We want a dosing unit for hot tubs: one box with three small pumps that a dealer fits in the equipment cabinet, so owners stop measuring out pH reducer, pH raiser and phosphate remover by hand. The two pH pumps draw tub water from one shared 1/4 inch line (6.35 mm bore hose, up to 0.5 bar, up to 700 mm from the box) and push it through their cartridges. The third has two hoses of its own. Dosing hoses are 3 mm bore, 5 mm outside. Each pump should move at least 40 ml/min, and nothing may siphon through when it's off. A dose lasts about a minute, priming up to ten, in damp air at up to 45 °C.

The tub's controller gives 12 V and a two-wire serial line through an 8-way plug at 2.54 mm pitch. It can spare 0.5 A running; short starting peaks are fine. The unit hangs on a panel from two 3.5 mm wood screws, within 330 x 160 mm and 130 mm deep with the hoses on, not counting the cable and the water lead. Keep it under 800 g without the cable. Fitters grab things by the mounting end, so that end has to take 100 N pulled away from the panel. The part that wears must be changeable on site, by hand, with the housing closed and still mounted. If something bursts, the liquid has to drain out below the motors and electronics, whether the unit hangs or lies on its back.

We'll make 20,000 a year. It's a middle-priced product, so cost counts, but a callback costs us more. We're a plastics moulder with a small metal shop and hand assembly. There's no welding or potting line, and the toolroom won't accept core pins longer than 12 times their diameter.

# The design

## Moving concentrate without a seal

The liquids are acid, alkaline and prone to leave crystals. Each pump must give 40 ml/min against 0.5 bar and block flow when it stops.

| Option | At 40 ml/min | Verdict |
|---|---|---|
| Diaphragm pump | 400 strokes/min of 0.1 ml, two valves per pump | A crystal can hold a valve open; inlet pressure pushes straight through |
| Gear pump | Small and steady | Wetted gears and a shaft seal in acid; leaks through when stopped |
| Rollers on a tube | 256 rpm at 0.156 ml a turn | Chosen: only tube and barbs are wetted |

The tube is 2 mm bore, 4 mm outside, bent in a U round a 180° track. Three rollers stand 120° apart, so one always closes it. The tube's centreline radius is 11.89 mm, so a turn holds π × 1² × 2π × 11.89 = 235 mm³. The rollers flatten about a third of that, which leaves 0.156 ml.

## Gearing down through the rollers

Turning the rotor takes about 30 N mm as a roller enters the tube. A small 12 V motor gives 4.5 N mm at 5200 rpm.

| Drive | Result |
|---|---|
| Motor direct | 30 against 4.5 N mm: stalls |
| One gear pair, 16.2:1 | 11 teeth need 178; at module 0.5 that is 89 mm across |
| Bought gearbox | Works, but 60,000 multi-stage boxes a year |
| One small gear pair, then a spindle between the rollers | Chosen |

The squeezed tube presses the rollers onto a smooth 2.98 mm spindle, which drives them by friction. The rotor turns at 2.98 / (2 × 13.98) = 0.107 of spindle speed. With 11 and 19 teeth, 5200 × 11/19 × 0.107 = 321 rpm, or 50 ml/min.

Pinch force is about 20 N, an estimate to be tested. The spindle overhangs its front bush, which carries 20 × 22 / 14.5 = 30 N; the rear one carries 10 N. At a friction of 0.06 that costs 3.6 N mm. The motor then needs (30 × 0.107 + 3.6) / (1.73 × 0.95) = 4.1 N mm of its 4.5. The margin is thin and rests on estimates: the torque is to be measured, and a stronger motor chosen if it runs over.

Traction needed is 3.2 / 1.49 = 2.1 N. A dry roller gives about 4 N, an oily one half that. The plate in front of the bush therefore has a floor that keeps its oil off the rollers.

## Closing the tube, every time

Two 1 mm walls must be squeezed below 2 mm. Track radius 13.89, less spindle 1.49 and roller 11, leaves 1.40 mm unloaded. Play and the head's spring add about 0.2 mm, so it works at 1.6 mm. With moulding scatter the estimate is 1.81 mm, against 1.90 for the thinnest tube. So slight a squeeze has to be proved at 0.5 bar, with parts at their limits.

The rollers have 0.3 mm of radial play on their pins, so they bear on the spindle. Two stops on the tube rest against spouts on the head and keep it from creeping in.

## Wet side, dry side

Heads on the front face would make the simplest housing, but would stand 36.5 mm proud. I sink them in a bay that opens only to the front, with motors and board behind its wall. The middle pump sits 15 mm deeper, under the hose splitter.

A slot in each head lets a burst tube weep into the bay. What passes the housing's joints leaves by two drains at the foot of the cover's lower end. The lowest motor is 54 mm above the bottom end when the unit hangs, and 11 mm off the back when it lies. The housing is not sealed.

## Changing a tube with the housing shut

Press the latch at the front, draw the head 17.2 mm off the spindle and lift it out. It needs 16.5 mm for its rear arm to clear the spindle and has 18.1 mm to the cover's wall. The rear arm is a detent that lets go at a pull of about 10 N. Tube, rollers and carrier come with the head. Two claws on the plate keep gear and spindle in the holder. Spare tubes come with barbs tied in.

## Hanging from one end

A 92 x 4 mm tab on the chassis has two slots. Four ribs stiffen its root. Under 100 N at the slots' outer end, the worst section is where the ribs have risen 3 mm: 100 × 31 × 4.8 / 785 = 19 MPa, against about 40 for ABS.

Housing walls are mostly 2.5 to 3 mm. Another millimetre on the cover alone would add about 80 g, so 5 mm walls would break the mass limit.

## Power and water

Three motors at once would take 0.9 A, so the board runs one at a time, at 0.3 A. A master switch in the plus lead means that one shorted motor switch cannot run a pump while the unit is idle. Once a motor has started, the board cuts it off above 0.45 A. The program draws only the bare board, so this circuit, with its link to the two-wire serial line, is still to be designed.

A reducing tee goes into the water line. About 0.9 m of hose leads to a splitter and the two pH pumps' inlets.

## Pieces and how they are made

| Piece | Material, process | What that asks of the shape |
|---|---|---|
| Cover, chassis | ABS, moulded | Draft, cored bosses, slides for cable hole, bay, hooks and clips |
| Holder, plate | PBT-GF30, moulded | Holds bushes with little swelling or creep; pulls along the pump's axis, with one slide for the holder's lower catch |
| Head | Acetal, moulded | One core forms the track; tube slots open to the rim |
| Rollers, gear | Acetal, moulded | Gates off running faces |
| Carrier | PA6, moulded | Unlike the acetal it runs against |
| Pinion | Brass, turned and hobbed | Plain, no hub |
| Spindle | 316 stainless, headed, knurled, ground | Knurl under the gear only |
| Barbs, tee, splitter | PP, moulded over core pins | Short bores, cored bodies |
| Board | FR4, etched and reflowed, coated | Clear rings at the screws |
| Label | PET film, die-cut | Round corners |

Bought: motors with stainless shafts, sintered bushes with synthetic oil rated for 130 °C, pump tubes, hoses, ties, caps, cable, plug, flag label, screws and one M3 insert.

## Order of assembly

1. Press the pinion on the motor, the gear on the spindle, and the bushes into holder and plate.
2. Screw the motor to the holder, put in the gear, and press the plate on until its claws snap.
3. Pass each pump through the bay wall and screw it from behind. Fit the board and join the motor leads.
4. Melt the insert into the cover. Pass the cable's bare end through the cover's wall, wire it to the board and tie it on both sides of the wall. Lower the chassis in, and drive three screws from the back and one in the bay.
5. Tie the barbs into the tubes, load the heads and latch them on.
6. Fit hoses, splitter and tee, and press the plug on the cable's free end. Test flow and leaks.

## Check against the brief

| Target | Verdict |
|---|---|
| 40 ml/min | To be tested; 50 calculated, about 45 with voltage drop and slip |
| 0.5 bar, no siphoning | To be tested; one roller always closes the tube |
| Ten minutes' priming at 45 °C | To be tested; front bush estimated at 115 °C against 130 |
| Damp air | To be tested; board coated and shafts stainless, but the housing lets air in |
| 0.5 A running | To be tested; 0.3 A for a motor, if firmware holds to one pump; stall takes 1.1 A until cut off |
| 330 x 160 x 130 mm | Met as delivered: about 297 x 142 x 111; the four dosing hoses fitted on site must bend over within the 130 mm, which leaves 45 mm above their barbs |
| 800 g | Met: 670 g |
| 100 N on the mounting end | Met by calculation in the tab, 19 MPa; the chassis wall behind it and the screws between chassis and cover are to be tested |
| Water line 700 mm away | Met: about 0.9 m of hose |
| Tube change by hand, housing closed | Met by the sizes, with 0.7 mm to spare at the spindle and 0.9 mm at the cover's wall; room for fingers is to be tested. Shut off the water first |
| Drains below motors and board | Met for their position, hanging or lying, but open for a burst: the pumps' joints in the bay wall are not sealed, and lying, the middle one starts under 1 mm above the bay's floor, which empties only by a 0.2 mm gap. The bay needs an outlet and the joints need seals, then a test at 0.5 bar |
| Core pins under 12 diameters | Met: worst is the tee's branch, 19 / 1.7 = 11.2 |
| Hoses, plug and wood screws | Met: barbs for 6.35 and 3 mm bore, 8 ways at 2.54 mm, 4 mm slots |
| Middle price | Not costed; parts and moulds are to be priced for 20,000 a year |

Weak spots still open:
- The unit is for dosing, not continuous running, because the front bush heats up. The firmware must end a run after ten minutes.
- Only one end is fixed. A 20 N pull at the other end puts 20 × 253 × 4.8 / 785 = 31 MPa in the tab's ribs, and 26 N would reach the 40 of ABS. The tab must be thicker, as taller ribs would start just as thin, or the buyer must allow a third fixing.
- The chassis's far wall is over 4 mm thick near its foot and may sink. Several deep faces have only 0.6° of draft. The wall must be cored, and the draft agreed with the toolroom.
- Acid attacks acetal and nylon, so a head that a burst tube has soaked should be replaced, with its rollers and carrier. The service sheet must say so.

design.py (build123d, millimetres) builds the pieces and their assembly, and ends with product, the parts list, where each made piece names the folder of its shop programs. Its other words: bodies: what moves as one, the first standing still; joins: how the copies of a body hold; joints: a tree, each at 0 in the pose drawn; flexible: thin and springy; couples: gears, screws, belts and cables; cables: drawn only; order: each copy with the way it comes from, and how far; show: about six seconds of the product at work; tube: a soft hose that may be pinched shut; in_place: wound, tied or threaded where it sits; yearly: how many are made in a year; spec: the ratings, loads, sizes and flows of such a product. Part 1 of 2:

FILE: design.py
"""Dosing unit for a hot tub: three peristaltic pumps and their control board in a two-piece housing."""
from math import acos, cos, pi, radians, sin, tan

from build123d import *

# Housing
WIDTH, LENGTH, HEIGHT = 138, 241, 70
STEP_X, STEP_Y, STEP_ANGLE, STEP_R = 59.5, 12, 55, 10  # the S in the near end
COVER_WALL, WALL, PLAY = 3, 2.5, 0.2
SIDE_DRAFT, DRAFT, SHUT_OFF = 2, 0.6, 3  # SHUT_OFF: where the mould's steel closes on steel
LEAN = tan(radians(DRAFT))
EDGE = COVER_WALL + PLAY  # from the cover's outside to the chassis
CEILING = HEIGHT - WALL
SKIRT = 3  # stiffens the deck's edge
RETURN = 14  # the cover wraps this far round the tab's end
APRON_X = RETURN + 2 * PLAY
BAY_X, BAY_NEAR, BAY_FAR, BAY_FLOOR, BAY_WALL = 79, 43.5, 234.5, 10, 3
GUSSET_X, GUSSET_Y = 27, 8.5
BAND_X, BAND_DEPTH = 54, 0.2  # shallow band that carries the hose clips; it widens and falls toward both ends
RIM_W, RIM_H = 2.4, 0.8
TAB_W, TAB_END, TAB_T, TAB_R, TAB_ROOT_R = 92, 290, 4, 22, 1.5
TAB_RIB, TAB_RIB_T, TAB_RIB_PITCH = 18, 2, 26  # four ribs brace the tab against the apron
SLOT_PITCH, SLOT_W, SLOT_L, SLOT_END = 40, 4, 24, 284  # for 3.5 mm wood screws
HOOK_OUT, HOOK_IN, HOOK_H, HOOK_T, HOOK_L, HOOK_YS = -4, 7.8, 7.7, 2.4, 28, (29.3, 223.7)  # guides over the cover's rim: a 5 mm hose threads through
HOOK_LANE = (-7, 9)  # the mould's slide round each hook
CLIP_T, CLIP_L, CLIP_YS = 2.5, 15.5, (66.5, 214)
CLIP_LINE = [(76.3, HEIGHT - 1), (76.3, HEIGHT + 6.05), (68.7, HEIGHT + 6.05), (66.2, HEIGHT + 4.6), (63.6, HEIGHT + 6.2)]
MARK_D, MARKS = 9, [(14, 223), (23.5, 215), (32, 199), (11, 185), (11, 94.5), (63.5, 89.5), (14.5, 29)]
RING_D, RING_W, RINGS = 11, 1.2, [(70.5, 185), (70.5, 116), (124.5, 18)]
DRAIN_W, DRAIN_H, DRAINS = 6, 4, [(35, STEP_Y), (124, 0)]  # in the cover's near corners, low whether the unit hangs or lies
WELL_D, WELLS = 11, [(23, 207), (23, 34), (115, 24)]  # the cover's screw wells
BAY_SCREW = (126.5, 230.5)
INSERT_D, INSERT_L = 4, 4  # M3 heat-set insert under the bay's screw
BOSS_D, BOSS_H, PILOT, CLEAR = 6, 11.5, 2.4, 3.2  # for ST2.9 x 13 screws
BOSS_Z = CEILING - BOSS_H
CABLE_D, CABLE_X, CABLE_Z, COLLAR = 5, 105, 58, 1.5
LABEL_W, LABEL_L, LABEL_R, LABEL_Y, LABEL_T = 14, 153, 3, 138, 0.2

# Pump, outside: its z runs out from the bay wall, its y up toward the ports
PUMP_PITCH, PUMP_Y, PUMP_Z, STAGGER = 68.5, 138.5, 50, 15  # the middle pump sits lower, under the splitter
PUMPS = [(PUMP_Y + PUMP_PITCH, PUMP_Z), (PUMP_Y, PUMP_Z - STAGGER), (PUMP_Y - PUMP_PITCH, PUMP_Z)]
PUMP_R, SEAM, SHOULDER, FRONT, HEAD_WALL = 16.5, 15, 32, 36.5, 1.6
GRIP_ROOT, GRIP_TIP, GRIP_H = 30, 22, 8  # ridge across the head's front
BLOCK_W, BLOCK_FOOT, BLOCK_TOP, BLOCK_END = 21, 10, 20, 17.5  # the holder's latch block
CHANNEL_W, CHANNEL_FLOOR = 8, 15.5  # the floor stops a pressed latch 0.35 past its release
LATCH_W, LATCH_IN, LATCH_OUT, LATCH_BARB, LATCH_TIP, LATCH_ROOT = 5.5, 17, 18.4, 0.7, 10, 25
LATCH_FLOOR, LATCH_PLAY = 15.8, 0.1  # the gap under each arm, and the play at its catch
DETENT_TIP, DETENT_RAMP = 12, 0.7  # the lower arm lets go by itself at a pull of 10 N
HEAD_LIFT = 17.2  # the head is drawn this far off the spindle, then up out of the bay
LUG_W, LUG_OUT, LUG_X, LUG_Y = 7, 5.5, 14.5, 13.9  # lugs on the bay wall, beside the latch block
SPOUT_D, SPOUT_Y, STOP_D, STOP_T = 7.2, 13, 6.2, 1.5  # a stop on each leg of the tube bears on a spout of the head, so the tube can't creep
LEG_Y, SPLAY, SPLAY_R, STUB = 14.7, 16, 5, 8.8  # beyond their stops the legs lean apart
FLANGE_D, FLANGE_T, PORT_IN, PORT_OUT = 6, 1.5, 7, 9
PORT_STEM, PORT_BORE, PORT_MOUTH, PORT_CONE = 2.8, 1.4, 2, 0.4  # barb for tube of 2 mm bore; the tie lies behind its short cone
CAP_D, CAP_L, CAP_BORE = 5.8, 14, 3.5

# Pump, inside
OFFSET = 7.7  # from motor to spindle: the teeth keep 0.2 of backlash and clear the roots by 0.17
OPENING, MOUNT_PITCH, MOUNT_RISE = 33, 18, 17.6  # panel cut-out of a 32 mm pump
MOUNTS = [(side * MOUNT_PITCH / 2, MOUNT_RISE - OFFSET) for side in (-1, 1)]
MOTOR_D, MOTOR_L, MOTOR_BOSS, MOTOR_SCREWS = 32, 20, 8, 17
COVE, SCREW_SEAT = 1, 5.15  # the holder's inside corners, and the flat under a motor screw's head
SHAFT_D, SHAFT_L, TAG_X, TAG_L = 2.3, 11.5, 10, 5
MODULE, BACKLASH = 0.5, 0.08
PINION_TEETH, PINION_SHIFT, PINION_W, PINION_BORE = 11, 0.3, 5, 2.28  # pressed on the motor's shaft
GEAR_TEETH, GEAR_W, GEAR_BORE, GEAR_Z = 19, 4, 3.08, 4.2  # pressed on the spindle's knurl
HUB_D, HUB_L = 5.4, 10  # the gear's hub runs between the two bushes, and the spindle's ends are free
SPINDLE_D, SPINDLE_L, SPINDLE_Z = 2.98, 29, -0.5  # ground smooth for bushes and rollers
NOSE_D, NOSE_L = 1.6, 1.5  # its cone parts the rollers as the head goes on
KNURL_D = 3.1  # under the gear only: straight, 3.2 over the crests, drawn plain
BUSH_BORE, BUSH_D, BUSH_L, BUSH_ZS = 3, 6, 4, (0, 14.5)  # sintered bush 3 x 6 x 4 in holder and plate
BUSH_SEAT, BUSH_BOSS, SPINDLE_HOLE = 5.96, 9.2, 3.4
FLOOR, LEDGE, PLATE_FACE, CHAMBER_R, SEAT_R, SLOT_FOOT = 2, 12.5, 19.5, 14.2, 14.7, 4.8
PLATE_R, REGISTER = SEAT_R + 0.03, 0.05  # the plate is pressed into the holder, and centres the head with this play
FINGER_X, KEY_W, KEY_H = 15.2, 1.5, 2  # the outer side of the plate's fingers; a key in the holder lines them up with the head's slots
CLAW_ANGLE, CLAW_W, CLAW_T, CLAW_BARB, CLAW_Z, CLAW_TIP = 13, 3.2, 0.9, 0.7, 4.2, 2.4  # two claws keep the plate in the holder when the head is drawn off
ROLLER_D, ROLLER_L, ROLLER_BORE, ROLLER_EDGE = 11, 8.1, 5.6, 0.3  # loose on its pin, so that it bears on the spindle
SCAR = 0.5  # room beside the running faces for the gates' scars
LEAD = 1  # cones on the rollers and at the track's mouth wedge the tube flat
PIN_D, DISC_D, DISC_T, AXLE_D, AXLE_L = 5, 20.6, 1.6, 4, 4  # carrier; its axle centres it in the head
TUBE_D, TUBE_BORE, TUBE_Z, PINCH = 4, 2, 24, 1.6  # the rollers close the tube's two walls to PINCH: 0.16 ml a turn
GIVE = 0.2  # the tube's 20 N part track and spindle: half by the play in register, latch and bushes, half as the head springs
WEEP_ANGLE, WEEP_W = 225, 2  # a slot in the head's rim lets a burst tube drain into the bay
ORBIT = (SPINDLE_D + ROLLER_D) / 2 - 0.03  # a roller is drawn this far into the spindle, on which the squeezed tube presses it
PINS = PolarLocations(ORBIT, 3, start_angle=-90).local_locations
ROLLER_Z = PLATE_FACE + PLAY
DISC_Z = ROLLER_Z + ROLLER_L + PLAY + SCAR
TRACK_R = SPINDLE_D / 2 + ROLLER_D + PINCH - GIVE
LEG_X = TRACK_R - TUBE_D / 2

# Hoses and fittings
HOSE_D, HOSE_BORE, PUSH_ON, FLARE = 5, 3, 10, 1.5
STEM, RIDGE, STEM_BORE = 3.6, 4.2, 2.1  # barb for hose of 3 mm bore
HOSE_X, HOSE_Z = 71.5, HEIGHT - BAND_DEPTH + HOSE_D / 2  # in the clip
FITTING_WALL = 1.2
TEE_BODY, TEE_RUN, TEE_BRANCH, TEE_BARB = (13, 12, 11), 24.5, 19, (6.4, 7.3, 4.2)  # barbs for hose of 1/4 inch bore
SPLITTER_BODY, SPLITTER_ARM, SPLITTER_BARB = (8.5, 8, 7.5), 15, (STEM, RIDGE, STEM_BORE + 0.1)
TEE = Plane(Pos(-90, 125.5, TEE_BODY[2] / 2) * Rot(0, 0, -66))
SPLITTER = Plane(Pos(78.5, 161, 97) * Rot(0, 0, -76) * Rot(0, -22, 0) * Rot(-49, 0, 0))
LOOP = [(67.5, 243, 70), (56.5, 263, 58), (38.5, 277, 42), (19.5, 279, 28), (2, 270, 16), (-16.5, 247, 7), (-39.5, 217.5, 3.5),
        (-72.5, 195, 2.8), (-108.5, 187.5, 2.6), (-150.5, 195.5, 2.8), (-188.5, 221.5, 4), (-207, 264, 8), (-193.5, 310, 14),
        (-151.5, 344, 20), (-93, 354.5, 24), (-46, 336.5, 26), (-15.5, 301, 27), (-3, 262.5, 25), (-1, 232, 17), (-2, 203, 11),
        (-16, 172, 7), (-38.5, 150, 6)]
ARCH = [(88, 124, 108), (95, 103, 104)]
FLAG_W, FLAG_L, FLAG_AT = 6.5, 23, 25.5
TIE_W, TIE_T, TIE_HEAD = 2.5, 1, (5, 4.7, 3.6)  # cable tie 2.5 x 100
TUBE_TIE_TAIL = 0.8
TUBE_TIE_BUNDLE, CABLE_TIE_BUNDLE = 4.2, 4.6  # drawn tight, they squeeze the tube's stretched wall by a seventh and bite into the cable's jacket

# Control board, parts downward under the deck
BOARD_W, BOARD_L, BOARD_T, BOARD_X, BOARD_HOLES = 36, 110, 1.6, 28, (28, 102)
BOARD = Pos(BOARD_X, PUMP_Y, BOSS_Z) * Rot(0, 180, 0)
BOARD_POSTS = [(BOARD_X + 13, PUMP_Y + y) for y in (-5, 25)]  # behind the terminals
POLE = 2.54  # pitch of the terminals and of the plug
MOTOR_TERMINALS = [(-13.5, 40), (-13.5, 10), (-13.5, -20)]
SUPPLY_TERMINAL = (0, -50.5)

# Cable, in its shipping hank: the loops stand on edge, on a radius of 15 or more
PLUG = Plane(Pos(86.5, -99.5, 0) * Rot(0, 0, 27))
PLUG_WAYS, PLUG_W, PLUG_H = 8, 9, 7
HANK = [(106, -23, 50), (107, -39, 24), (101, -48, 13), (90, -53, 7), (78, -53, 4), (62, -46, 4), (45, -32, 7), (33, -12, 3), (23, 0, 10),
        (17, 2, 26), (18, -9, 40), (25, -26, 41), (37, -41, 26), (52, -52, 18), (70, -63, 22), (88, -74, 37), (98, -88, 38), (97, -104, 31),
        (86, -112, 21), (73, -107, 11), (60, -86, 4), (51, -60, 3), (40, -49, 3), (26, -42, 3), (6, -31, 4), (-4, -20, 15), (-1, -13, 33),
        (12, -19, 47), (32, -34, 46), (51, -45, 17), (76, -58, 15), (85, -65, 18), (98, -79, 29), (103, -95, 29), (98, -109, 22), (85, -114, 13),
        (73, -106, 5), (66, -88, 3), (54, -65, 10), (40, -43, 6), (26, -30, 4), (10, -13, 4), (4, 0, 17), (5, -1, 36), (15, -13, 48),
        (29, -25, 43), (42, -38, 15), (69, -48, 10), (84, -57, 10), (99, -72, 6), (109, -87, 8), (109, -102, 17), (101, -108, 31), (89, -102, 41),
        (79, -88, 43), (72, -77, 37), (58, -61, 15), (43, -42, 18), (31, -27, 48), (17, -9, 51), (11, 3, 32), (18, -3, 11), (30, -18, 3),
        (41, -34, 4), (56, -55, 3), (70, -82, 4)]
TWIST_TIE = [(56, -90, 14), (59, -66, 20), (61, -55, 22), (67, -45, 18), (69, -42, 8), (62, -47, 0.7), (47, -60, 0.7),
             (44, -60, 9), (49, -60, 17), (61, -56, 23), (57, -68, 21)]

OUT, IN, UP, DOWN = (1, 0, 0), (-1, 0, 0), (0, 0, 1), (0, 0, -1)
BELOW = (Align.CENTER, Align.CENTER, Align.MAX)
ABOVE = (Align.CENTER, Align.CENTER, Align.MIN)


def level(z):
    return Plane.XY.offset(z)


def prism(x0, x1, y0, y1, z0, z1, taper=DRAFT):
    """A block that narrows from z0 toward z1."""
    with BuildSketch(level(z0)) as base:
        Polygon((x0, y0), (x1, y0), (x1, y1), (x0, y1), align=None)
    return extrude(base.sketch, z1 - z0, taper=taper, mode=Mode.PRIVATE)


def turned(*points):
    """Revolves (r, z) about z."""
    with BuildPart() as body:
        with BuildSketch(Plane.XZ):
            Polygon(*points, align=None)
        revolve(axis=Axis.Z)
    return body.part


def post(d, z0, z1):
    """A round post or core pin that narrows from z0 toward z1."""
    return turned((0, z0), (d / 2, z0), (d / 2 - abs(z1 - z0) * LEAN, z1), (0, z1))


def plan(inset, z):
    """The housing's outline at height z, inset from the cover's outside."""
    side, far = inset + (HEIGHT - z) * tan(radians(SIDE_DRAFT)), LENGTH - inset - (HEIGHT - z) * LEAN
    knee = STEP_X + side * tan(radians(STEP_ANGLE / 2))
    corners = [(side, STEP_Y + side), (knee, STEP_Y + side), (knee + STEP_Y / tan(radians(STEP_ANGLE)), side),
               (WIDTH - side, side), (WIDTH - side, far), (side, far)]
    r = max(4 - inset, 1)
    with BuildSketch(level(z)) as outline:
        with BuildLine():
            FilletPolyline(*corners, radius=[r, STEP_R + side, STEP_R - side, r, r, r], close=True)
        make_face()
    return outline.sketch


def tub(inset, z0, z1=HEIGHT):
    return loft([plan(inset, z0), plan(inset, z1)], ruled=True, mode=Mode.PRIVATE)


def pump_plane(y, z):
    return Plane((BAY_X, y, z), x_dir=(0, 1, 0), z_dir=(1, 0, 0))


def wall_at(z):
    """Thickness of the bay wall, whose back is drafted."""
    return BAY_WALL - (HEIGHT - z) * LEAN


def end_wedge(inset):
    """The width of the cover's open end."""
    lean = HEIGHT * tan(radians(SHUT_OFF))
    with BuildSketch(Plane.XZ) as section:
        Polygon((inset, HEIGHT), (inset + lean, 0), (WIDTH - inset - lean, 0), (WIDTH - inset, HEIGHT), align=None)
    return extrude(section.sketch, 2 * LENGTH, dir=(0, 1, 0), mode=Mode.PRIVATE)


def cover_window():
    return prism(0, WIDTH, BAY_FAR + 0.2, LENGTH + 5, HEIGHT, 0) & end_wedge(RETURN)


def drains():
    return [prism(x - DRAIN_W / 2, x + DRAIN_W / 2, y, y + 7.5, 0, DRAIN_H, SHUT_OFF) for x, y in DRAINS]


def make_cover():
    with BuildPart() as cover:
        add(tub(0, 0))
        fillet(cover.faces().sort_by(Axis.Z)[0].edges(), 3.5)
        with BuildPart(mode=Mode.SUBTRACT) as room:
            add(tub(COVER_WALL, WALL))
            fillet(room.faces().sort_by(Axis.Z)[0].edges(), 0.9)
        add([cover_window(), *drains()], mode=Mode.SUBTRACT)
        with Locations(*WELLS):
            add(turned((0, 1), (WELL_D / 2 + 2.2, 1), (WELL_D / 2 + 1, BOSS_Z), (0, BOSS_Z)))
            add(turned((0, 0), (WELL_D / 2, 0), (WELL_D / 2 - 1.2, BOSS_Z - WALL), (CLEAR / 2, BOSS_Z - WALL), (CLEAR / 2, BOSS_Z), (0, BOSS_Z)), mode=Mode.SUBTRACT)
        with Locations(BAY_SCREW):
            add(post(2 * INSERT_D + 0.2, 1, BAY_FLOOR - WALL))
            add(post(INSERT_D, BAY_FLOOR - WALL, 1.5), mode=Mode.SUBTRACT)
        with BuildSketch(Plane.XZ.offset(-2)):  # collar round the cable
            with Locations((CABLE_X, CABLE_Z)):
                Circle(CABLE_D / 2 + COLLAR)
        extrude(amount=2 + COLLAR)
        with Locations(Pos(CABLE_X, 0, CABLE_Z) * Rot(90, 0, 0)):  # its hole, with a bell mouth
            r = CABLE_D / 2 + PLAY
            add(turned((0, -COVER_WALL - 1), (r, -COVER_WALL - 1), (r, COLLAR - 1), (r + 0.4, COLLAR), (0, COLLAR)), mode=Mode.SUBTRACT)
    return cover.part


def bay(end):
    """The pump bay, open toward +x as far as end, with the pumps' cut-outs, lugs and wall ribs."""
    spread = (WIDTH - BAY_X) * LEAN
    with BuildPart() as room:
        with BuildSketch(Plane.YZ.offset(BAY_X)) as opening:
            with Locations(((BAY_NEAR + BAY_FAR) / 2, (BAY_FLOOR + CEILING) / 2)):
                Rectangle(BAY_FAR - BAY_NEAR - 2 * spread, CEILING - BAY_FLOOR - 2 * spread)
            fillet(opening.vertices().group_by(Axis.Y)[0], 0.6)
        extrude(amount=end - BAY_X, taper=-DRAFT)
        with BuildSketch(*[pump_plane(*at) for at in PUMPS]):
            with Locations((-LUG_X, LUG_Y), (LUG_X, LUG_Y)):
                Rectangle(LUG_W, WALL)
        extrude(amount=LUG_OUT, taper=1, mode=Mode.SUBTRACT)
        with BuildSketch(pump_plane(PUMP_Y, HEIGHT / 2)):
            with GridLocations(PUMP_PITCH, 0, 2, 1):
                Rectangle(2, HEIGHT)
        extrude(amount=WALL, taper=1, mode=Mode.SUBTRACT)
        with BuildSketch(*[pump_plane(*at) for at in PUMPS]):
            with Locations((0, -OFFSET)):
                Circle(OPENING / 2)
            with Locations(*MOUNTS):
                Circle(CLEAR / 2)
        extrude(amount=-BAY_WALL)
    return room.part


def outward(y, length):
    """The inner end of the hook or clip at y, and the way from there to the housing's nearer end."""
    way = 1 if y > LENGTH / 2 else -1
    return y - way * length / 2, way


def lane(x0, x1, floor, y, length, reach=110, rise=12):
    """The room of the slide that moulds the hook or clip at y and leaves the deck under it closed."""
    start, way = outward(y, length)
    end, shut = start + way * reach, tan(radians(SHUT_OFF))
    with BuildPart() as room:
        with BuildSketch(Plane.YZ):
            Polygon((start + way * (floor - HEIGHT) * shut, floor), (end, floor - reach * LEAN), (end, HEIGHT + rise + reach * shut),
                    (start + way * rise * shut, HEIGHT + rise), align=None)
        extrude(amount=WIDTH, both=True)
        with BuildSketch():
            Polygon((x0, start - way), (x1, start - way), (x1 + reach * LEAN, end), (x0 - reach * tan(radians(SIDE_DRAFT)), end), align=None)
        extrude(amount=2 * HEIGHT, dir=UP, mode=Mode.INTERSECT)
    return room.part


def lanes():
    return [*[lane(*HOOK_LANE, HEIGHT, y, HOOK_L) for y in HOOK_YS], *[lane(BAND_X, BAY_X, HEIGHT - BAND_DEPTH, y, CLIP_L) for y in CLIP_YS]]


def band():
    return prism(BAND_X, BAY_X, *CLIP_YS, HEIGHT - BAND_DEPTH, HEIGHT + 1, 0)


def guide(section, y, length):
    """A hook or clip, drafted toward its slide, with a leaning inner end."""
    start, way = outward(y, length)
    body = extrude(Plane.XZ.offset(-start) * section, length, dir=(0, way, 0), taper=DRAFT, mode=Mode.PRIVATE)
    return body & lane(-WIDTH / 2, WIDTH / 2 + BAY_X, CEILING, y, length)

def make_chassis():
    far, right = LENGTH - EDGE, WIDTH - EDGE
    with BuildPart() as chassis:
        add(tub(EDGE, CEILING - SKIRT))  # deck and skirt
        extrude(plan(EDGE + 2.2, CEILING), -SKIRT, mode=Mode.SUBTRACT)
        with BuildPart():  # far wall and the block that holds the bay
            add(prism(0, WIDTH, BAY_FAR + 0.3, LENGTH, HEIGHT, BAY_FLOOR - WALL))
            add(prism(BAY_X - BAY_WALL, WIDTH, BAY_NEAR - WALL, LENGTH, HEIGHT, BAY_FLOOR - WALL))
            add(tub(EDGE, 0), mode=Mode.INTERSECT)
        with BuildPart():  # apron that closes the cover's open end
            with BuildSketch(Plane.YZ):
                Polygon((BAY_FAR + 0.3, HEIGHT), (BAY_FAR + 0.3 + HEIGHT * LEAN, 0), (far + 0.6, 0), (far + 0.7, TAB_T), (far, HEIGHT), align=None)
            extrude(amount=WIDTH, both=True)
            add(end_wedge(APRON_X), mode=Mode.INTERSECT)
        with BuildSketch(level(TAB_T)) as tab:
            with Locations((WIDTH / 2, far - 1)):
                Rectangle(TAB_W, TAB_END - far + 1, align=(Align.CENTER, Align.MIN))
            fillet(tab.vertices().group_by(Axis.Y)[-1], TAB_R)
        extrude(amount=-TAB_T, taper=1)
        with BuildSketch(Plane.YZ.offset(WIDTH / 2)):  # the tab's rounded root
            with Locations((far + 0.6, TAB_T)):
                Rectangle(2 * TAB_ROOT_R, 2 * TAB_ROOT_R)
                with Locations((TAB_ROOT_R, TAB_ROOT_R - 0.02)):
                    Circle(TAB_ROOT_R, mode=Mode.SUBTRACT)
        extrude(amount=TAB_W / 2 - 1, both=True)
        with BuildSketch(level(TAB_T - 0.5)):  # the tab's ribs
            with Locations((WIDTH / 2, far - 1)):
                with GridLocations(TAB_RIB_PITCH, 0, 4, 1):
                    Rectangle(TAB_RIB_T, TAB_RIB + 2, align=(Align.CENTER, Align.MIN))
        ribs = extrude(amount=TAB_RIB + 2, taper=1, mode=Mode.PRIVATE)
        add(split(ribs, Plane((0, far + TAB_RIB, TAB_T), z_dir=(0, -1, -1)), mode=Mode.PRIVATE))
        with BuildSketch():
            with Locations(*[((WIDTH + side * SLOT_PITCH) / 2, SLOT_END - SLOT_L / 2) for side in (-1, 1)]):
                SlotOverall(SLOT_L, SLOT_W, rotation=90)
        extrude(amount=TAB_T, taper=1, mode=Mode.SUBTRACT)
        add(bay(WIDTH), mode=Mode.SUBTRACT)
        with BuildSketch(level(CEILING - 1)):  # the bay's mouth, between two gussets
            Polygon((BAY_X, BAY_NEAR + GUSSET_Y), (BAY_X + GUSSET_X, BAY_NEAR + 0.6), (WIDTH, BAY_NEAR), (WIDTH, BAY_FAR),
                    (BAY_X + GUSSET_X, BAY_FAR - 0.6), (BAY_X, BAY_FAR - GUSSET_Y), align=None)
        extrude(amount=WALL + 1, mode=Mode.SUBTRACT)
        with BuildSketch(level(HEIGHT)):  # low rims
            with Locations((right - RIM_W / 2 - 0.1, (EDGE + BAY_NEAR) / 2)):
                Rectangle(RIM_W, BAY_NEAR - EDGE - 1)
            with Locations(*[(right - GUSSET_X / 2 - 0.5, y - RIM_W / 2) for y in (BAY_NEAR - 0.5, far - 0.3)]):
                Rectangle(GUSSET_X, RIM_W)
            with Locations((RETURN + 1, far - 0.3 - RIM_W / 2)):
                Rectangle(RETURN - 4, RIM_W)
        extrude(amount=RIM_H)
        add([band(), *lanes()], mode=Mode.SUBTRACT)
        with BuildSketch(level(HEIGHT)):  # ejector marks, moulded as shallow recesses
            with Locations(*MARKS):
                Circle(MARK_D / 2)
            with Locations(*RINGS):
                Circle(RING_D / 2)
                Circle(RING_D / 2 - RING_W, mode=Mode.SUBTRACT)
        extrude(amount=-BAND_DEPTH - 0.3, mode=Mode.SUBTRACT)
        with BuildSketch(mode=Mode.PRIVATE) as hook:
            with BuildLine():
                top, outer, inner = HEIGHT + HOOK_H, HOOK_OUT + HOOK_T, HOOK_IN - HOOK_T
                FilletPolyline((HOOK_OUT, HEIGHT), (HOOK_OUT, top), (HOOK_IN, top), (HOOK_IN, HEIGHT - 1), radius=3)
                FilletPolyline((outer, HEIGHT), (outer, top - HOOK_T), (inner, top - HOOK_T), (inner, HEIGHT - 1), radius=1)
                Line((HOOK_OUT, HEIGHT), (outer, HEIGHT))
                Line((HOOK_IN, HEIGHT - 1), (inner, HEIGHT - 1))
            make_face()
        with BuildSketch(mode=Mode.PRIVATE) as clip:
            with BuildLine():
                FilletPolyline(*CLIP_LINE, radius=[2.5, 2, 2])
                offset(amount=CLIP_T / 2)
            make_face()
        add([*[guide(hook.sketch, y, HOOK_L) for y in HOOK_YS], *[guide(clip.sketch, y, CLIP_L) for y in CLIP_YS]])
        with Locations(*WELLS, *board_holes()):
            add(post(BOSS_D, CEILING, BOSS_Z))
            add(post(PILOT, BOSS_Z, CEILING + 0.6), mode=Mode.SUBTRACT)
        with Locations(*BOARD_POSTS):
            add(post(3, CEILING, BOSS_Z))
        with Locations((*BAY_SCREW, BAY_FLOOR)):
            Cylinder(CLEAR / 2 + 0.1, 6, mode=Mode.SUBTRACT)
    return chassis.part


def board_holes():
    return [(BOARD_X + at.position.X, PUMP_Y + at.position.Y) for at in GridLocations(*BOARD_HOLES, 2, 2).local_locations]


def make_board():
    with BuildPart() as board:
        with BuildSketch():
            Rectangle(BOARD_W, BOARD_L)
            with GridLocations(*BOARD_HOLES, 2, 2):
                Circle(CLEAR / 2, mode=Mode.SUBTRACT)
        extrude(amount=BOARD_T)
    return board.part


def make_label():
    with BuildPart() as label:
        with BuildSketch():
            RectangleRounded(LABEL_W, LABEL_L, LABEL_R)
        extrude(amount=LABEL_T)
    return label.part


def twice(shape):
    """The shape at the top of the pump and at its bottom."""
    return [shape, Rot(0, 0, 180) * shape]


def latch_channel():
    return prism(-CHANNEL_W / 2, CHANNEL_W / 2, CHANNEL_FLOOR, BLOCK_TOP + 0.6, -WALL, SEAM + LATCH_PLAY)


def detent_pocket(depth):
    """Opens downward only, so that the spigot behind it stays closed."""
    return Plane.XZ.offset(LATCH_FLOOR) * prism(-CHANNEL_W / 2, CHANNEL_W / 2, 0.5, SEAM + DETENT_RAMP, 0, depth, -DRAFT)


def at_claws(shape):
    """The shape, drawn along x, at each of the plate's claws."""
    return [Rot(0, 0, angle) * shape for angle in (CLAW_ANGLE, 180 - CLAW_ANGLE)]


def claw_lane(inner, width, z0, z1):
    """A claw's width, from the radius inner outward; it narrows from z0 toward z1."""
    return prism(inner, PUMP_R + 0.5, -width / 2, width / 2, z0, z1, SHUT_OFF)


def claw_pockets():
    """Open to the holder's back, where the bay wall covers them and a pick frees the claws."""
    top = CLAW_Z + PLAY
    return at_claws(claw_lane(CHAMBER_R - 0.5, CLAW_W, 0, top) & post(2 * (PLATE_R + CLAW_BARB + PLAY), 0, top))


def make_holder():
    with BuildPart() as holder:
        add(prism(-BLOCK_W / 2, BLOCK_W / 2, BLOCK_FOOT, BLOCK_TOP, 0, BLOCK_END))
        fillet(holder.faces().sort_by(Axis.Y)[-1].edges().group_by(Axis.Z)[1], 1)
        add(post(2 * PUMP_R, 0, SEAM))
        add(prism(-CHANNEL_W / 2 - 1.6, CHANNEL_W / 2 + 1.6, -BLOCK_TOP, -BLOCK_FOOT, 0, BLOCK_END))  # lower catch
        with Locations((0, -OFFSET)):  # spigot in the wall's cut-out
            Cylinder(OPENING / 2 - PLAY, WALL, align=BELOW)
        with BuildPart(mode=Mode.SUBTRACT) as chamber:
            add(turned((0, FLOOR), (CHAMBER_R - 0.1, FLOOR), (CHAMBER_R + 0.1, LEDGE), (SEAT_R, LEDGE), (SEAT_R, SEAM - 0.3),
                       (SEAT_R + 0.2, SEAM), (PUMP_R, SEAM), (PUMP_R + 0.05, BLOCK_END), (0, BLOCK_END)))
            fillet(chamber.faces().sort_by(Axis.Z)[0].edges(), COVE)
        with BuildPart(mode=Mode.SUBTRACT) as sump:  # the gear chamber goes down to the spigot
            with BuildSketch(level(FLOOR + COVE)):
                Circle(CHAMBER_R - 0.1)
                with Locations((0, -OFFSET)):
                    Circle(CHAMBER_R, mode=Mode.INTERSECT)
            extrude(amount=-FLOOR - COVE, taper=DRAFT)
            fillet(sump.faces().sort_by(Axis.Z)[0].edges(), COVE)
            with Locations((-MOTOR_SCREWS / 2, -OFFSET), (MOTOR_SCREWS / 2, -OFFSET)):
                Cylinder(SCREW_SEAT / 2, FLOOR, align=ABOVE)
        add([latch_channel(), detent_pocket(BLOCK_TOP)], mode=Mode.SUBTRACT)
        add(twice(prism(-CHANNEL_W / 2 + 0.3, CHANNEL_W / 2 - 0.3, BLOCK_FOOT, LATCH_OUT + 0.1, BLOCK_END, SEAM, 0)), mode=Mode.SUBTRACT)
        with BuildSketch():  # coring of the latch block
            with Locations((0, (BLOCK_FOOT + BLOCK_TOP) / 2)):
                with GridLocations((BLOCK_W + CHANNEL_W) / 2, 0, 2, 1):
                    Rectangle((BLOCK_W - CHANNEL_W) / 2 - 3, BLOCK_TOP - BLOCK_FOOT - 3)
            Circle(PUMP_R - 0.2, mode=Mode.SUBTRACT)
        extrude(amount=SEAM - 0.5, taper=DRAFT, mode=Mode.SUBTRACT)
        add(prism(-KEY_W / 2 - 0.1, KEY_W / 2 + 0.1, CHAMBER_R - 1.2, SEAT_R + 0.5, FLOOR, LEDGE + KEY_H))
        groove = claw_lane(CHAMBER_R - 1, CLAW_W + 0.6, SEAM, CLAW_Z) & post(2 * (SEAT_R + 0.3), SEAM, CLAW_Z)
        add([*at_claws(groove), *claw_pockets()], mode=Mode.SUBTRACT)
        with Locations(*MOUNTS):
            add(post(BOSS_D, 0, LEDGE))
            add(post(PILOT, 0, LEDGE - 1.3), mode=Mode.SUBTRACT)
        with BuildPart():  # seat of the rear bush: it stays under the gear's gate scar, and lets the pinion pass
            add(post(BUSH_BOSS, 0, BUSH_L - SCAR))
            Cylinder(BUSH_SEAT / 2, BUSH_L, align=ABOVE, mode=Mode.SUBTRACT)
            with Locations((0, -OFFSET)):
                add(post(MOTOR_BOSS - 0.7, BUSH_L, 0), mode=Mode.SUBTRACT)
        with BuildSketch(level(0)):
            Circle(SPINDLE_HOLE / 2)
            with Locations((0, -OFFSET)):
                Circle(MOTOR_BOSS / 2 + 0.05)
                with GridLocations(MOTOR_SCREWS, 0, 2, 1):
                    Circle(1.4)
        extrude(amount=-WALL, mode=Mode.SUBTRACT)
    return holder.part


def tube_slots():
    """The head's two slots for the tube's legs and its weep slot, all open to the rim."""
    with BuildPart() as slots:
        with BuildSketch(Plane.XZ):
            with Locations((LEG_X, TUBE_Z)):
                Circle(TUBE_D / 2 + 0.1)
                Trapezoid(TUBE_D + 0.5, TUBE_Z - SEAM, 89, align=(Align.CENTER, Align.MAX))
        extrude(amount=-BLOCK_TOP)
        add(prism(LEG_X, BLOCK_TOP, SLOT_FOOT, BLOCK_TOP, SEAM, TUBE_Z, SHUT_OFF))
        mirror(about=Plane.YZ)
        with Locations(Rot(0, 0, WEEP_ANGLE)):
            add(prism(TRACK_R - 1, BLOCK_TOP, -WEEP_W / 2 - 0.3, WEEP_W / 2 + 0.3, SEAM, ROLLER_Z + LEAD - 0.1, SHUT_OFF))
    return slots.part


def latch_gaps():
    return twice(prism(-LATCH_W / 2 - 0.2, LATCH_W / 2 + 0.2, LATCH_FLOOR, LATCH_IN, SEAM, LATCH_ROOT))


def grip(wall):
    """The ridge across the head's front, or the hollow inside it."""
    with BuildPart() as ridge:
        for z, length, height in ((SHOULDER - HEAD_WALL - wall / 2, GRIP_ROOT - wall, GRIP_H + 0.4), (FRONT - wall, GRIP_TIP, GRIP_H)):
            with BuildSketch(level(z)):
                RectangleRounded(length - 2 * wall, height - 2 * wall, 2.5 - wall)
        loft(ruled=True)
    return ridge.part


def arm(tip, ramp):
    """A latch with a square catch or, with a ramp, a detent."""
    with BuildPart() as latch:
        with BuildSketch(Plane.YZ):
            Polygon((LATCH_IN + 0.1, tip), (LATCH_OUT - 0.2, tip), (LATCH_OUT + LATCH_BARB, SEAM - 0.6),
                    (LATCH_OUT + LATCH_BARB, SEAM), (LATCH_OUT, SEAM + ramp), (LATCH_OUT - 0.1, LATCH_ROOT + 0.5),
                    (LATCH_FLOOR - 0.3, LATCH_ROOT + 4), (LATCH_FLOOR - 0.3, SEAM), (LATCH_IN, SEAM), align=None)
        extrude(amount=LATCH_W, both=True)
        with BuildSketch(level(SEAM)):
            Rectangle(LATCH_W, 3 * BLOCK_TOP)
        extrude(amount=SEAM, both=True, taper=1, mode=Mode.INTERSECT)
    return latch.part


def make_head():
    inside, track_end, thrust = SHOULDER - HEAD_WALL, TUBE_Z + 3.3, DISC_Z + DISC_T + PLAY
    bore, axle, axle_end = PLATE_R + REGISTER, AXLE_D / 2 + 0.15, FRONT - HEAD_WALL
    with BuildPart() as head:
        add(turned((0, SEAM), (PUMP_R - 0.1, SEAM), (PUMP_R - 0.35, SHOULDER), (0, SHOULDER)))
        fillet(head.edges().group_by(Axis.Z)[-1].filter_by(GeomType.CIRCLE), 1.5)
        with BuildSketch(Plane.XZ):  # spouts
            with Locations((-LEG_X, TUBE_Z), (LEG_X, TUBE_Z)):
                Circle(SPOUT_D / 2)
                Rectangle(SPOUT_D, SPOUT_D, align=(Align.CENTER, Align.MAX), mode=Mode.SUBTRACT)
        extrude(amount=-SPOUT_Y - 1)
        seat = prism(LEG_X - SPOUT_D / 2 - 0.2, BLOCK_TOP, SPOUT_Y - 0.1, BLOCK_TOP, SHOULDER, SEAM)
        add([seat, mirror(seat, Plane.YZ, mode=Mode.PRIVATE)], mode=Mode.SUBTRACT)
        add(turned((0, SEAM), (bore, SEAM), (bore - (ROLLER_Z - SEAM) * LEAN, ROLLER_Z), (TRACK_R + 0.03, ROLLER_Z + LEAD), (TRACK_R - 0.03, track_end),
                   (TRACK_R - 1, track_end), (TRACK_R - 1.1, inside), (0, inside)), mode=Mode.SUBTRACT)
        add(grip(0))
        add(grip(HEAD_WALL), mode=Mode.SUBTRACT)
        add(post(AXLE_D + 2 * HEAD_WALL, thrust, axle_end + 0.1))  # pilot for the carrier's axle
        add(turned((0, thrust), (axle + 0.6, thrust), (axle, thrust + 0.6), (axle - 0.04, axle_end), (0, axle_end)), mode=Mode.SUBTRACT)
        add(tube_slots(), mode=Mode.SUBTRACT)
        add([arm(LATCH_TIP, 0), Rot(0, 0, 180) * arm(DETENT_TIP, DETENT_RAMP)])
        add(latch_gaps(), mode=Mode.SUBTRACT)
    return head.part


def bush_seat():
    return turned((0, BUSH_ZS[1]), (BUSH_SEAT / 2, BUSH_ZS[1]), (BUSH_SEAT / 2, BUSH_ZS[1] + BUSH_L), (0, BUSH_ZS[1] + BUSH_L))


def make_plate():
    finger, web, top = TUBE_Z - TUBE_D / 2, PLATE_FACE - 2, PLATE_R - (PLATE_FACE - SEAM) * LEAN
    with BuildPart() as plate:
        add(turned((PLATE_R - 0.6, SEAM + 0.1), (PUMP_R - 0.1, SEAM + 0.1), (PUMP_R - 0.25, finger), (PLATE_R - 0.45, finger)))
        add(prism(LEG_X - TUBE_D / 2, FINGER_X, SLOT_FOOT + 0.6, SPOUT_Y - 0.2, SEAM, TUBE_Z, 1), mode=Mode.INTERSECT)
        mirror(about=Plane.YZ)  # two fingers close the head's slots behind the tube
        add(turned((PLATE_R - 1.8, LEDGE), (PLATE_R, LEDGE), (PLATE_R, SEAM + 0.1), (top, PLATE_FACE - 0.4), (top - 0.4, PLATE_FACE),
                   (SPINDLE_HOLE / 2, PLATE_FACE), (SPINDLE_HOLE / 2, BUSH_ZS[1]), (BUSH_BOSS / 2, BUSH_ZS[1]), (BUSH_BOSS / 2 + 0.1, web), (PLATE_R - 1.9, web)))
        back, hook = PLATE_R - CLAW_T, PLATE_R + CLAW_BARB
        claw = turned((back - 0.5, LEDGE), (PLATE_R, LEDGE), (PLATE_R + 0.08, CLAW_Z), (hook, CLAW_Z), (hook, CLAW_Z - 0.4),
                      (PLATE_R, CLAW_TIP), (back + 0.1, CLAW_TIP), (back, LEDGE - 0.8))
        add(at_claws(claw & claw_lane(PLATE_R - 2, CLAW_W, SEAM + 0.1, CLAW_TIP)))
        add(bush_seat(), mode=Mode.SUBTRACT)  # its floor keeps the bush's oil from the rollers
        add(prism(-KEY_W / 2 - 0.1, KEY_W / 2 + 0.1, CHAMBER_R - 2, PUMP_R, LEDGE, LEDGE + KEY_H + PLAY), mode=Mode.SUBTRACT)
    return plate.part


def make_carrier():
    r, end = AXLE_D / 2, DISC_T + AXLE_L
    with BuildPart() as carrier:
        Cylinder(DISC_D / 2, DISC_T, align=ABOVE)
        add(turned((0, DISC_T), (r, DISC_T), (r - 0.03, end - 1), (r - 0.8, end), (0, end)))
        add(post(NOSE_D + 0.8, 0, end - 1.8), mode=Mode.SUBTRACT)  # cores the axle and clears the spindle's nose
        with Locations(*PINS):
            add([post(PIN_D, 0, -ROLLER_L - SCAR), post(ROLLER_BORE + 0.9, 0, -SCAR)])  # pin and thrust collar
            add(post(PIN_D - 2.6, DISC_T, 1.2 - ROLLER_L), mode=Mode.SUBTRACT)
    return carrier.part


def make_roller():
    r = ROLLER_D / 2
    with BuildPart() as roller:
        add(turned((0, 0), (r - ROLLER_EDGE, 0), (r, ROLLER_EDGE), (r, ROLLER_L - LEAD), (r - 0.7, ROLLER_L), (0, ROLLER_L)))
        add(post(ROLLER_BORE, 0, ROLLER_L), mode=Mode.SUBTRACT)
    return roller.part


def make_wheel(teeth, shift, width, bore):
    """A spur gear with 20 degree involute teeth."""
    alpha, pitch = radians(20), MODULE * teeth / 2
    base, root, tip = pitch * cos(alpha), pitch + MODULE * (shift - 1.25), pitch + MODULE * (shift + 1)
    half = (MODULE * (pi / 2 + 2 * shift * tan(alpha)) - BACKLASH) / (2 * pitch) + tan(alpha) - alpha

    def flank(r, side):
        roll = acos(min(base / r, 1))
        angle = side * (half - tan(roll) + roll)
        return r * cos(angle), r * sin(angle)

    radii = [max(base, root) + (tip - max(base, root)) * k / 4 for k in range(5)]
    with BuildPart() as wheel:
        with BuildSketch(mode=Mode.PRIVATE) as tooth:
            with BuildLine():
                up, down = (Spline(*[flank(r, side) for r in radii]) for side in (1, -1))
                Line(up @ 1, down @ 1)
                Polyline(up @ 0, (0, 0), down @ 0)
            make_face()
        with BuildSketch():
            Circle(root)
            with PolarLocations(0, teeth):
                add(tooth.sketch)
            Circle(bore / 2, mode=Mode.SUBTRACT)
        extrude(amount=width)
    return wheel.part


def make_pinion():
    return make_wheel(PINION_TEETH, PINION_SHIFT, PINION_W, PINION_BORE)


def make_gear():
    with BuildPart() as gear:
        add(make_wheel(GEAR_TEETH, 0, GEAR_W, GEAR_BORE))
        add(post(HUB_D, GEAR_W, HUB_L))
        add(post(GEAR_BORE + 2 * (HUB_L - GEAR_W) * LEAN, HUB_L, GEAR_W), mode=Mode.SUBTRACT)
    return gear.part


def spindle_profile(d):
    """(r, z) of the spindle with journals of diameter d."""
    r, end = d / 2, SPINDLE_Z + SPINDLE_L
    seat = [(r, GEAR_Z), (KNURL_D / 2, GEAR_Z), (KNURL_D / 2, GEAR_Z + GEAR_W), (r, GEAR_Z + GEAR_W)] if d < KNURL_D else []
    return [(0, SPINDLE_Z), (r - 0.3, SPINDLE_Z), (r, SPINDLE_Z + 0.3), *seat, (r, end - NOSE_L), (NOSE_D / 2, end), (0, end)]


def make_spindle():
    return turned(*spindle_profile(SPINDLE_D))


def make_bush():
    with BuildPart() as bush:
        Cylinder(BUSH_D / 2, BUSH_L, align=ABOVE)
        Cylinder(BUSH_BORE / 2, BUSH_L, align=ABOVE, mode=Mode.SUBTRACT)
        chamfer(bush.edges().filter_by(GeomType.CIRCLE), 0.2)
    return bush.part


def port(side):
    """The end of a leg of the pump tube; z points out of it."""
    a = radians(SPLAY)
    end = (side * (LEG_X + SPLAY_R * (1 - cos(a)) + STUB * sin(a)), LEG_Y + SPLAY_R * sin(a) + STUB * cos(a), TUBE_Z)
    return Plane(end, x_dir=(0, 0, 1), z_dir=(side * sin(a), cos(a), 0))

def hose(path, cuffs, d=HOSE_D, bore=HOSE_BORE, stem=STEM):
    """A hose along the path. Beyond each end it flares into a cuff of the given length, stretched over a barb."""
    faces = [face for size in (d, bore) for face in Shell.sweep(Wire.make_circle(size / 2, Plane(path @ 0, z_dir=path % 0)), path).faces()]
    outer, inner = (stem + d - bore) / 2 - 0.1, stem / 2 - 0.09  # a cuff doesn't bulge over the ridges
    for end, length in zip((Plane(path @ 0, z_dir=-(path % 0)), Plane(path @ 1, z_dir=path % 1)), cuffs):
        cuff = Polyline([(r, 0, z) for r, z in ((d / 2, 0), (outer, FLARE), (outer, FLARE + length), (inner, FLARE + length), (inner, FLARE), (bore / 2, 0))])
        faces += [end * Face.revolve(edge, 360, Axis.Z) for edge in cuff.edges()]
    return Solid(Shell(faces)).fix()


def make_pump_tube():
    with BuildLine() as path:  # round all along, though the rollers flatten it
        ThreePointArc((-LEG_X, 0, TUBE_Z), (0, -LEG_X, TUBE_Z), (LEG_X, 0, TUBE_Z))
        for side in (-1, 1):
            leg = Line((side * LEG_X, 0, TUBE_Z), (side * LEG_X, LEG_Y, TUBE_Z))
            stub = Line(port(side).offset(-STUB).origin, port(side).offset(-PORT_IN - FLARE).origin)
            TangentArc(leg @ 1, stub @ 0, tangent=leg % 1)
    plain = hose(path.wire(), (PORT_IN, PORT_IN), TUBE_D, TUBE_BORE, PORT_STEM)
    with BuildPart() as tube:
        add(plain)
        with BuildSketch(Plane.XZ.offset(-SPOUT_Y)):  # its two stops
            with Locations((-LEG_X, TUBE_Z), (LEG_X, TUBE_Z)):
                Circle(STOP_D / 2)
                Circle(TUBE_D / 2 - 0.3, mode=Mode.SUBTRACT)
        extrude(amount=-STOP_T)
    return tube.part


def barb(start, end, stem, ridge, count=2, share=0.7):
    """(r, z) along a hose tail with its ridges at the end."""
    tooth = (end - start) * share / count
    points = [(stem / 2, start)]
    for k in range(count, 0, -1):
        points += [(stem / 2, end - k * tooth), (ridge / 2, end - k * tooth)]
    return [*points, (stem / 2 - 0.05, end)]


def passage(d, mouth, way):
    """A cored bore that narrows from its mouth to the origin."""
    return Plane((0, 0, 0), z_dir=way) * post(d, mouth, 0)


def make_port_barb():
    with BuildPart() as fitting:
        with Locations(Rot(0, 90, 0)):
            add(turned((0, -PORT_IN), *barb(0, -PORT_IN, PORT_STEM, PORT_STEM + 0.5, 1, PORT_CONE)[::-1], (FLANGE_D / 2, 0), (FLANGE_D / 2, FLANGE_T),
                       *barb(FLANGE_T, FLANGE_T + PORT_OUT, STEM, RIDGE), (0, FLANGE_T + PORT_OUT)))
        add([passage(PORT_BORE, PORT_IN, IN), passage(PORT_MOUTH, FLANGE_T + PORT_OUT, OUT)], mode=Mode.SUBTRACT)
    return fitting.part


def make_fitting(body, run, branch, run_barb):
    """A barbed tee with a cored body: its run lies along x, its branch along y."""
    x, y, z = body
    stem, ridge, bore = run_barb
    with BuildPart() as tee:
        with BuildSketch():
            RectangleRounded(x, y, FITTING_WALL)
        extrude(amount=z / 2, both=True, taper=1)
        pocket = prism(FITTING_WALL - x / 2, x / 2 - FITTING_WALL, FITTING_WALL - y / 2, y / 2 - FITTING_WALL, z / 2, FITTING_WALL / 2, 1)
        add([pocket, Rot(180, 0, 0) * pocket], mode=Mode.SUBTRACT)
        with Locations(Rot(0, 90, 0)):
            tail = barb(x / 2, run, stem, ridge)[1:]
            add(turned((0, -run), *[(r, -at) for r, at in tail[::-1]], *tail, (0, run)))
        with Locations(Rot(-90, 0, 0)):
            add(turned((0, 0), (STEM / 2, 0), *barb(y / 2, branch, STEM, RIDGE)[1:], (0, branch)))
        add([passage(bore, run, IN), passage(bore, run, OUT), passage(STEM_BORE, branch, (0, 1, 0))], mode=Mode.SUBTRACT)
    return tee.part


def make_tee():
    return make_fitting(TEE_BODY, TEE_RUN, TEE_BRANCH, TEE_BARB)


def make_splitter():
    return make_fitting(SPLITTER_BODY, SPLITTER_ARM, SPLITTER_ARM, SPLITTER_BARB)


def pump_port(pump, side):
    """Side 1 is a pump's inlet, -1 its outlet."""
    return Plane(pump_plane(*PUMPS[pump]).location * port(side).location)


def splitter_tip(way):
    return SPLITTER.origin + way * (SPLITTER_ARM + FLARE)


def make_water_hose():
    way = -SPLITTER.x_dir
    with BuildLine() as path:
        clipped = Line((HOSE_X, CLIP_YS[1] - CLIP_L / 2, HOSE_Z), (HOSE_X, CLIP_YS[1] + CLIP_L / 2, HOSE_Z))
        flagged = Line(TEE.origin + TEE.y_dir * (FLAG_AT + FLAG_W / 2), TEE.origin + TEE.y_dir * (TEE_BRANCH + FLARE))
        Spline(splitter_tip(way), clipped @ 0, tangents=(way, clipped % 0), tangent_scalars=(1, 1))
        Spline(clipped @ 1, *LOOP, flagged @ 0, tangents=(clipped % 1, flagged % 0), tangent_scalars=(1, 1))
    return hose(path.wire(), (PUSH_ON, TEE_BRANCH - TEE_BODY[1] / 2 - 0.3))


def make_branch_hose(way, pump, *through):
    inlet = pump_port(pump, 1).offset(FLANGE_T + PORT_OUT + FLARE)
    with BuildLine() as path:
        Spline(splitter_tip(way), *through, inlet.origin, tangents=(way, -inlet.z_dir), tangent_scalars=(1, 1))
    return hose(path.wire(), (PUSH_ON, PORT_OUT))


def make_short_hose():
    return make_branch_hose(SPLITTER.y_dir, 1)


def make_long_hose():
    return make_branch_hose(SPLITTER.x_dir, 2, *ARCH)


def make_cap():
    with BuildPart() as cap:
        Cylinder(CAP_D / 2, CAP_L, align=ABOVE)
        fillet(cap.edges().group_by(Axis.Z)[-1], CAP_D / 2 - 0.3)
        Cylinder(CAP_BORE / 2, CAP_L - 2, align=ABOVE, mode=Mode.SUBTRACT)
    return cap.part


def make_flag():
    with BuildPart() as flag:
        with BuildSketch(Plane.XZ):
            Circle(HOSE_D / 2 + LABEL_T)
            Rectangle(FLAG_L, 2 * LABEL_T, align=(Align.MAX, Align.CENTER))
            Circle(HOSE_D / 2, mode=Mode.SUBTRACT)
        extrude(amount=FLAG_W / 2, both=True)
        fillet(flag.edges().filter_by(Axis.Z).group_by(Axis.X)[0], 1.5)
    return flag.part


def make_tie(bundle, tail):
    """A cable tie closed round y, its head at -x, -z and its tail cut off."""
    r = bundle / 2
    with BuildPart() as tie:
        with Locations((-r - TIE_T / 2, 0, -r - TIE_HEAD[2] / 2)):
            Box(*TIE_HEAD)
            fillet(tie.edges().filter_by(Axis.Z), TIE_HEAD[0] / 5)
            fillet(tie.faces().sort_by(Axis.Z)[0].edges(), TIE_T / 3)
            Box(TIE_T * 2, TIE_W + 0.6, TIE_HEAD[2], mode=Mode.SUBTRACT)  # the slot for the tail
            with Locations((0, 0, TIE_HEAD[2] / 2)):
                Box(TIE_T, TIE_W, TIE_HEAD[2] + tail, align=BELOW)
        with BuildSketch(Plane.XZ):
            Circle(r + TIE_T)
            Rectangle(r + TIE_T, r + TIE_T, align=Align.MAX)
            Circle(r, mode=Mode.SUBTRACT)
            Rectangle(r, r, align=Align.MAX, mode=Mode.SUBTRACT)
        extrude(amount=TIE_W / 2, both=True)
    return tie.part


def make_insert():
    with BuildPart() as insert:
        Cylinder(INSERT_D / 2, INSERT_L, align=BELOW)
        Cylinder(1.5, INSERT_L, align=BELOW, mode=Mode.SUBTRACT)
    return insert.part


def make_motor():
    with BuildPart() as motor:
        Cylinder(MOTOR_D / 2, MOTOR_L - 3, align=BELOW)
        fillet(motor.edges().group_by(Axis.Z)[-1], 0.9)
        Cylinder(MOTOR_D / 2 - 0.5, MOTOR_L, align=BELOW)  # end cap
        Cylinder(MOTOR_BOSS / 2, MOTOR_L + 2, align=BELOW)  # rear bearing
        Cylinder(MOTOR_BOSS / 2, 1.5, align=ABOVE)
        Cylinder(SHAFT_D / 2 + 0.02, 8, mode=Mode.SUBTRACT)
        with GridLocations(2 * TAG_X, 0, 2, 1):
            Box(0.4, 2.8, MOTOR_L + TAG_L, align=BELOW)
        with GridLocations(MOTOR_SCREWS, 0, 2, 1):
            Cylinder(1.25, 4, align=BELOW, mode=Mode.SUBTRACT)
    return motor.part


def make_rod(d, z0, z1):
    with BuildPart() as rod:
        with Locations((0, 0, z0)):
            Cylinder(d / 2, z1 - z0, align=ABOVE)
        chamfer(rod.edges().filter_by(GeomType.CIRCLE), d / 10)
    return rod.part


def make_screw(d, length, head_d, head_h, point):
    """Pan head with a cross recess."""
    with BuildPart() as screw:
        add(turned((0, -length), (d / 2 - 0.45 * point, -length), (d / 2, point - length), (d / 2, 0), (head_d / 2, 0), (head_d / 2, head_h), (0, head_h)))
        fillet(screw.edges().group_by(Axis.Z)[-1], head_h / 2)
        with Locations((0, 0, head_h)):
            Box(d, d / 4, head_h, mode=Mode.SUBTRACT)
            Box(d / 4, d, head_h, mode=Mode.SUBTRACT)
    return screw.part


def make_plug():
    with BuildPart() as plug:
        Box(PLUG_WAYS * POLE + 1.5, PLUG_W, PLUG_H, align=ABOVE)
        with Locations((0, 2, PLUG_H)):  # a wire slot for each way, and a window over its contact
            with GridLocations(POLE, 0, PLUG_WAYS, 1):
                Box(1.4, PLUG_W - 4, 3.2, align=BELOW, mode=Mode.SUBTRACT)
        with Locations((0, -2.5, PLUG_H)):
            with GridLocations(POLE, 0, PLUG_WAYS, 1):
                Box(1.4, 2, 1, align=BELOW, mode=Mode.SUBTRACT)
    return plug.part


if __name__ == "__main__":
    pumps = [pump_plane(*at).location for at in PUMPS]
    motors = [at * Pos(0, -OFFSET, -WALL) for at in pumps]
    ports = [pump_port(k, side).location for k in range(3) for side in (1, -1)]
    holder, head, plate, carrier, roller = make_holder(), make_head(), make_plate(), make_carrier(), make_roller()
    motor, shaft, pinion, gear = make_motor(), make_rod(SHAFT_D, -3.9, SHAFT_L), make_pinion(), make_gear()
    spindle, bush, tube, port_barb, cap = make_spindle(), make_bush(), make_pump_tube(), make_port_barb(), make_cap()
    tube_tie, cable_tie = make_tie(TUBE_TIE_BUNDLE, TUBE_TIE_TAIL), make_tie(CABLE_TIE_BUNDLE, 0)
    motor_screw, bay_screw, tapping_screw = make_screw(2.5, 5, 5, 2.1, 0.5), make_screw(3, 8, 5.6, 2.4, 0.5), make_screw(2.9, 13, 5.5, 2.4, 2.3)
    down = Rot(180, 0, 0)
    assembly = Compound(children=[
        Location() * make_cover(),  # Cover-1
        Location() * make_chassis(),  # Chassis-1
        BOARD * make_board(),  # Board-1
        *[at * holder for at in pumps],  # Holder
        *[at * motor for at in motors],  # Motor
        *[at * shaft for at in motors],  # Motor shaft
        *[at * Pos(0, 0, SHAFT_L - PINION_W) * Rot(0, 0, 90) * pinion for at in motors],  # Pinion
        *[at * Pos(side * MOTOR_SCREWS / 2, 0, WALL) * motor_screw for at in motors for side in (-1, 1)],  # Motor screw
        *[at * spindle for at in pumps],  # Spindle
        *[at * Pos(0, 0, GEAR_Z) * Rot(0, 0, 90) * gear for at in pumps],  # Gear
        *[at * plate for at in pumps],  # Plate
        *[at * Pos(0, 0, z) * bush for at in pumps for z in BUSH_ZS],  # Bush
        *[at * pin * Pos(0, 0, ROLLER_Z) * roller for at in pumps for pin in PINS],  # Roller
        *[at * Pos(0, 0, DISC_Z) * carrier for at in pumps],  # Carrier
        *[at * tube for at in pumps],  # Pump tube
        *[at * head for at in pumps],  # Head
        *[at * Rot(0, -90, 0) * port_barb for at in ports],  # Port barb
        *[at * Pos(0, 0, -TIE_W) * Rot(turn, 0, 0) * Rot(0, 90, 0) * tube_tie for at, turn in zip(ports, (-90, 90) * 3)],  # Tube tie
        *[ports[k] * Pos(0, 0, FLANGE_T) * cap for k in (0, 1, 3, 5)],  # Cap
        *[at * Pos(x, y, -wall_at(at.position.Z + y) - 0.03) * down * tapping_screw for at in pumps for x, y in MOUNTS],  # Pump screw
        *[Pos(x, y, BOSS_Z - BOARD_T) * down * tapping_screw for x, y in board_holes()],  # Board screw
        *[Pos(x, y, BOSS_Z - WALL) * down * tapping_screw for x, y in WELLS],  # Cover screw
        Pos(*BAY_SCREW, BAY_FLOOR - WALL) * make_insert(),  # Insert-1
        Pos(*BAY_SCREW, BAY_FLOOR + 0.15) * bay_screw,  # Bay screw-1
        SPLITTER.location * make_splitter(),  # Splitter-1
        TEE.location * make_tee(),  # Tee-1
        Location() * make_water_hose(),  # Water hose-1
        Location() * make_short_hose(),  # Short hose-1
        Location() * make_long_hose(),  # Long hose-1
        TEE.location * Pos(0, FLAG_AT) * make_flag(),  # Flag-1
        Pos(BAND_X - LABEL_W / 2, LABEL_Y, HEIGHT) * make_label(),  # Label-1
        *[Pos(CABLE_X, y, CABLE_Z) * Rot(0, -125, 0) * cable_tie for y in (-COLLAR - 2.7, COVER_WALL + 3.1)],  # Cable tie
        PLUG.location * make_plug(),  # Plug-1
    ])
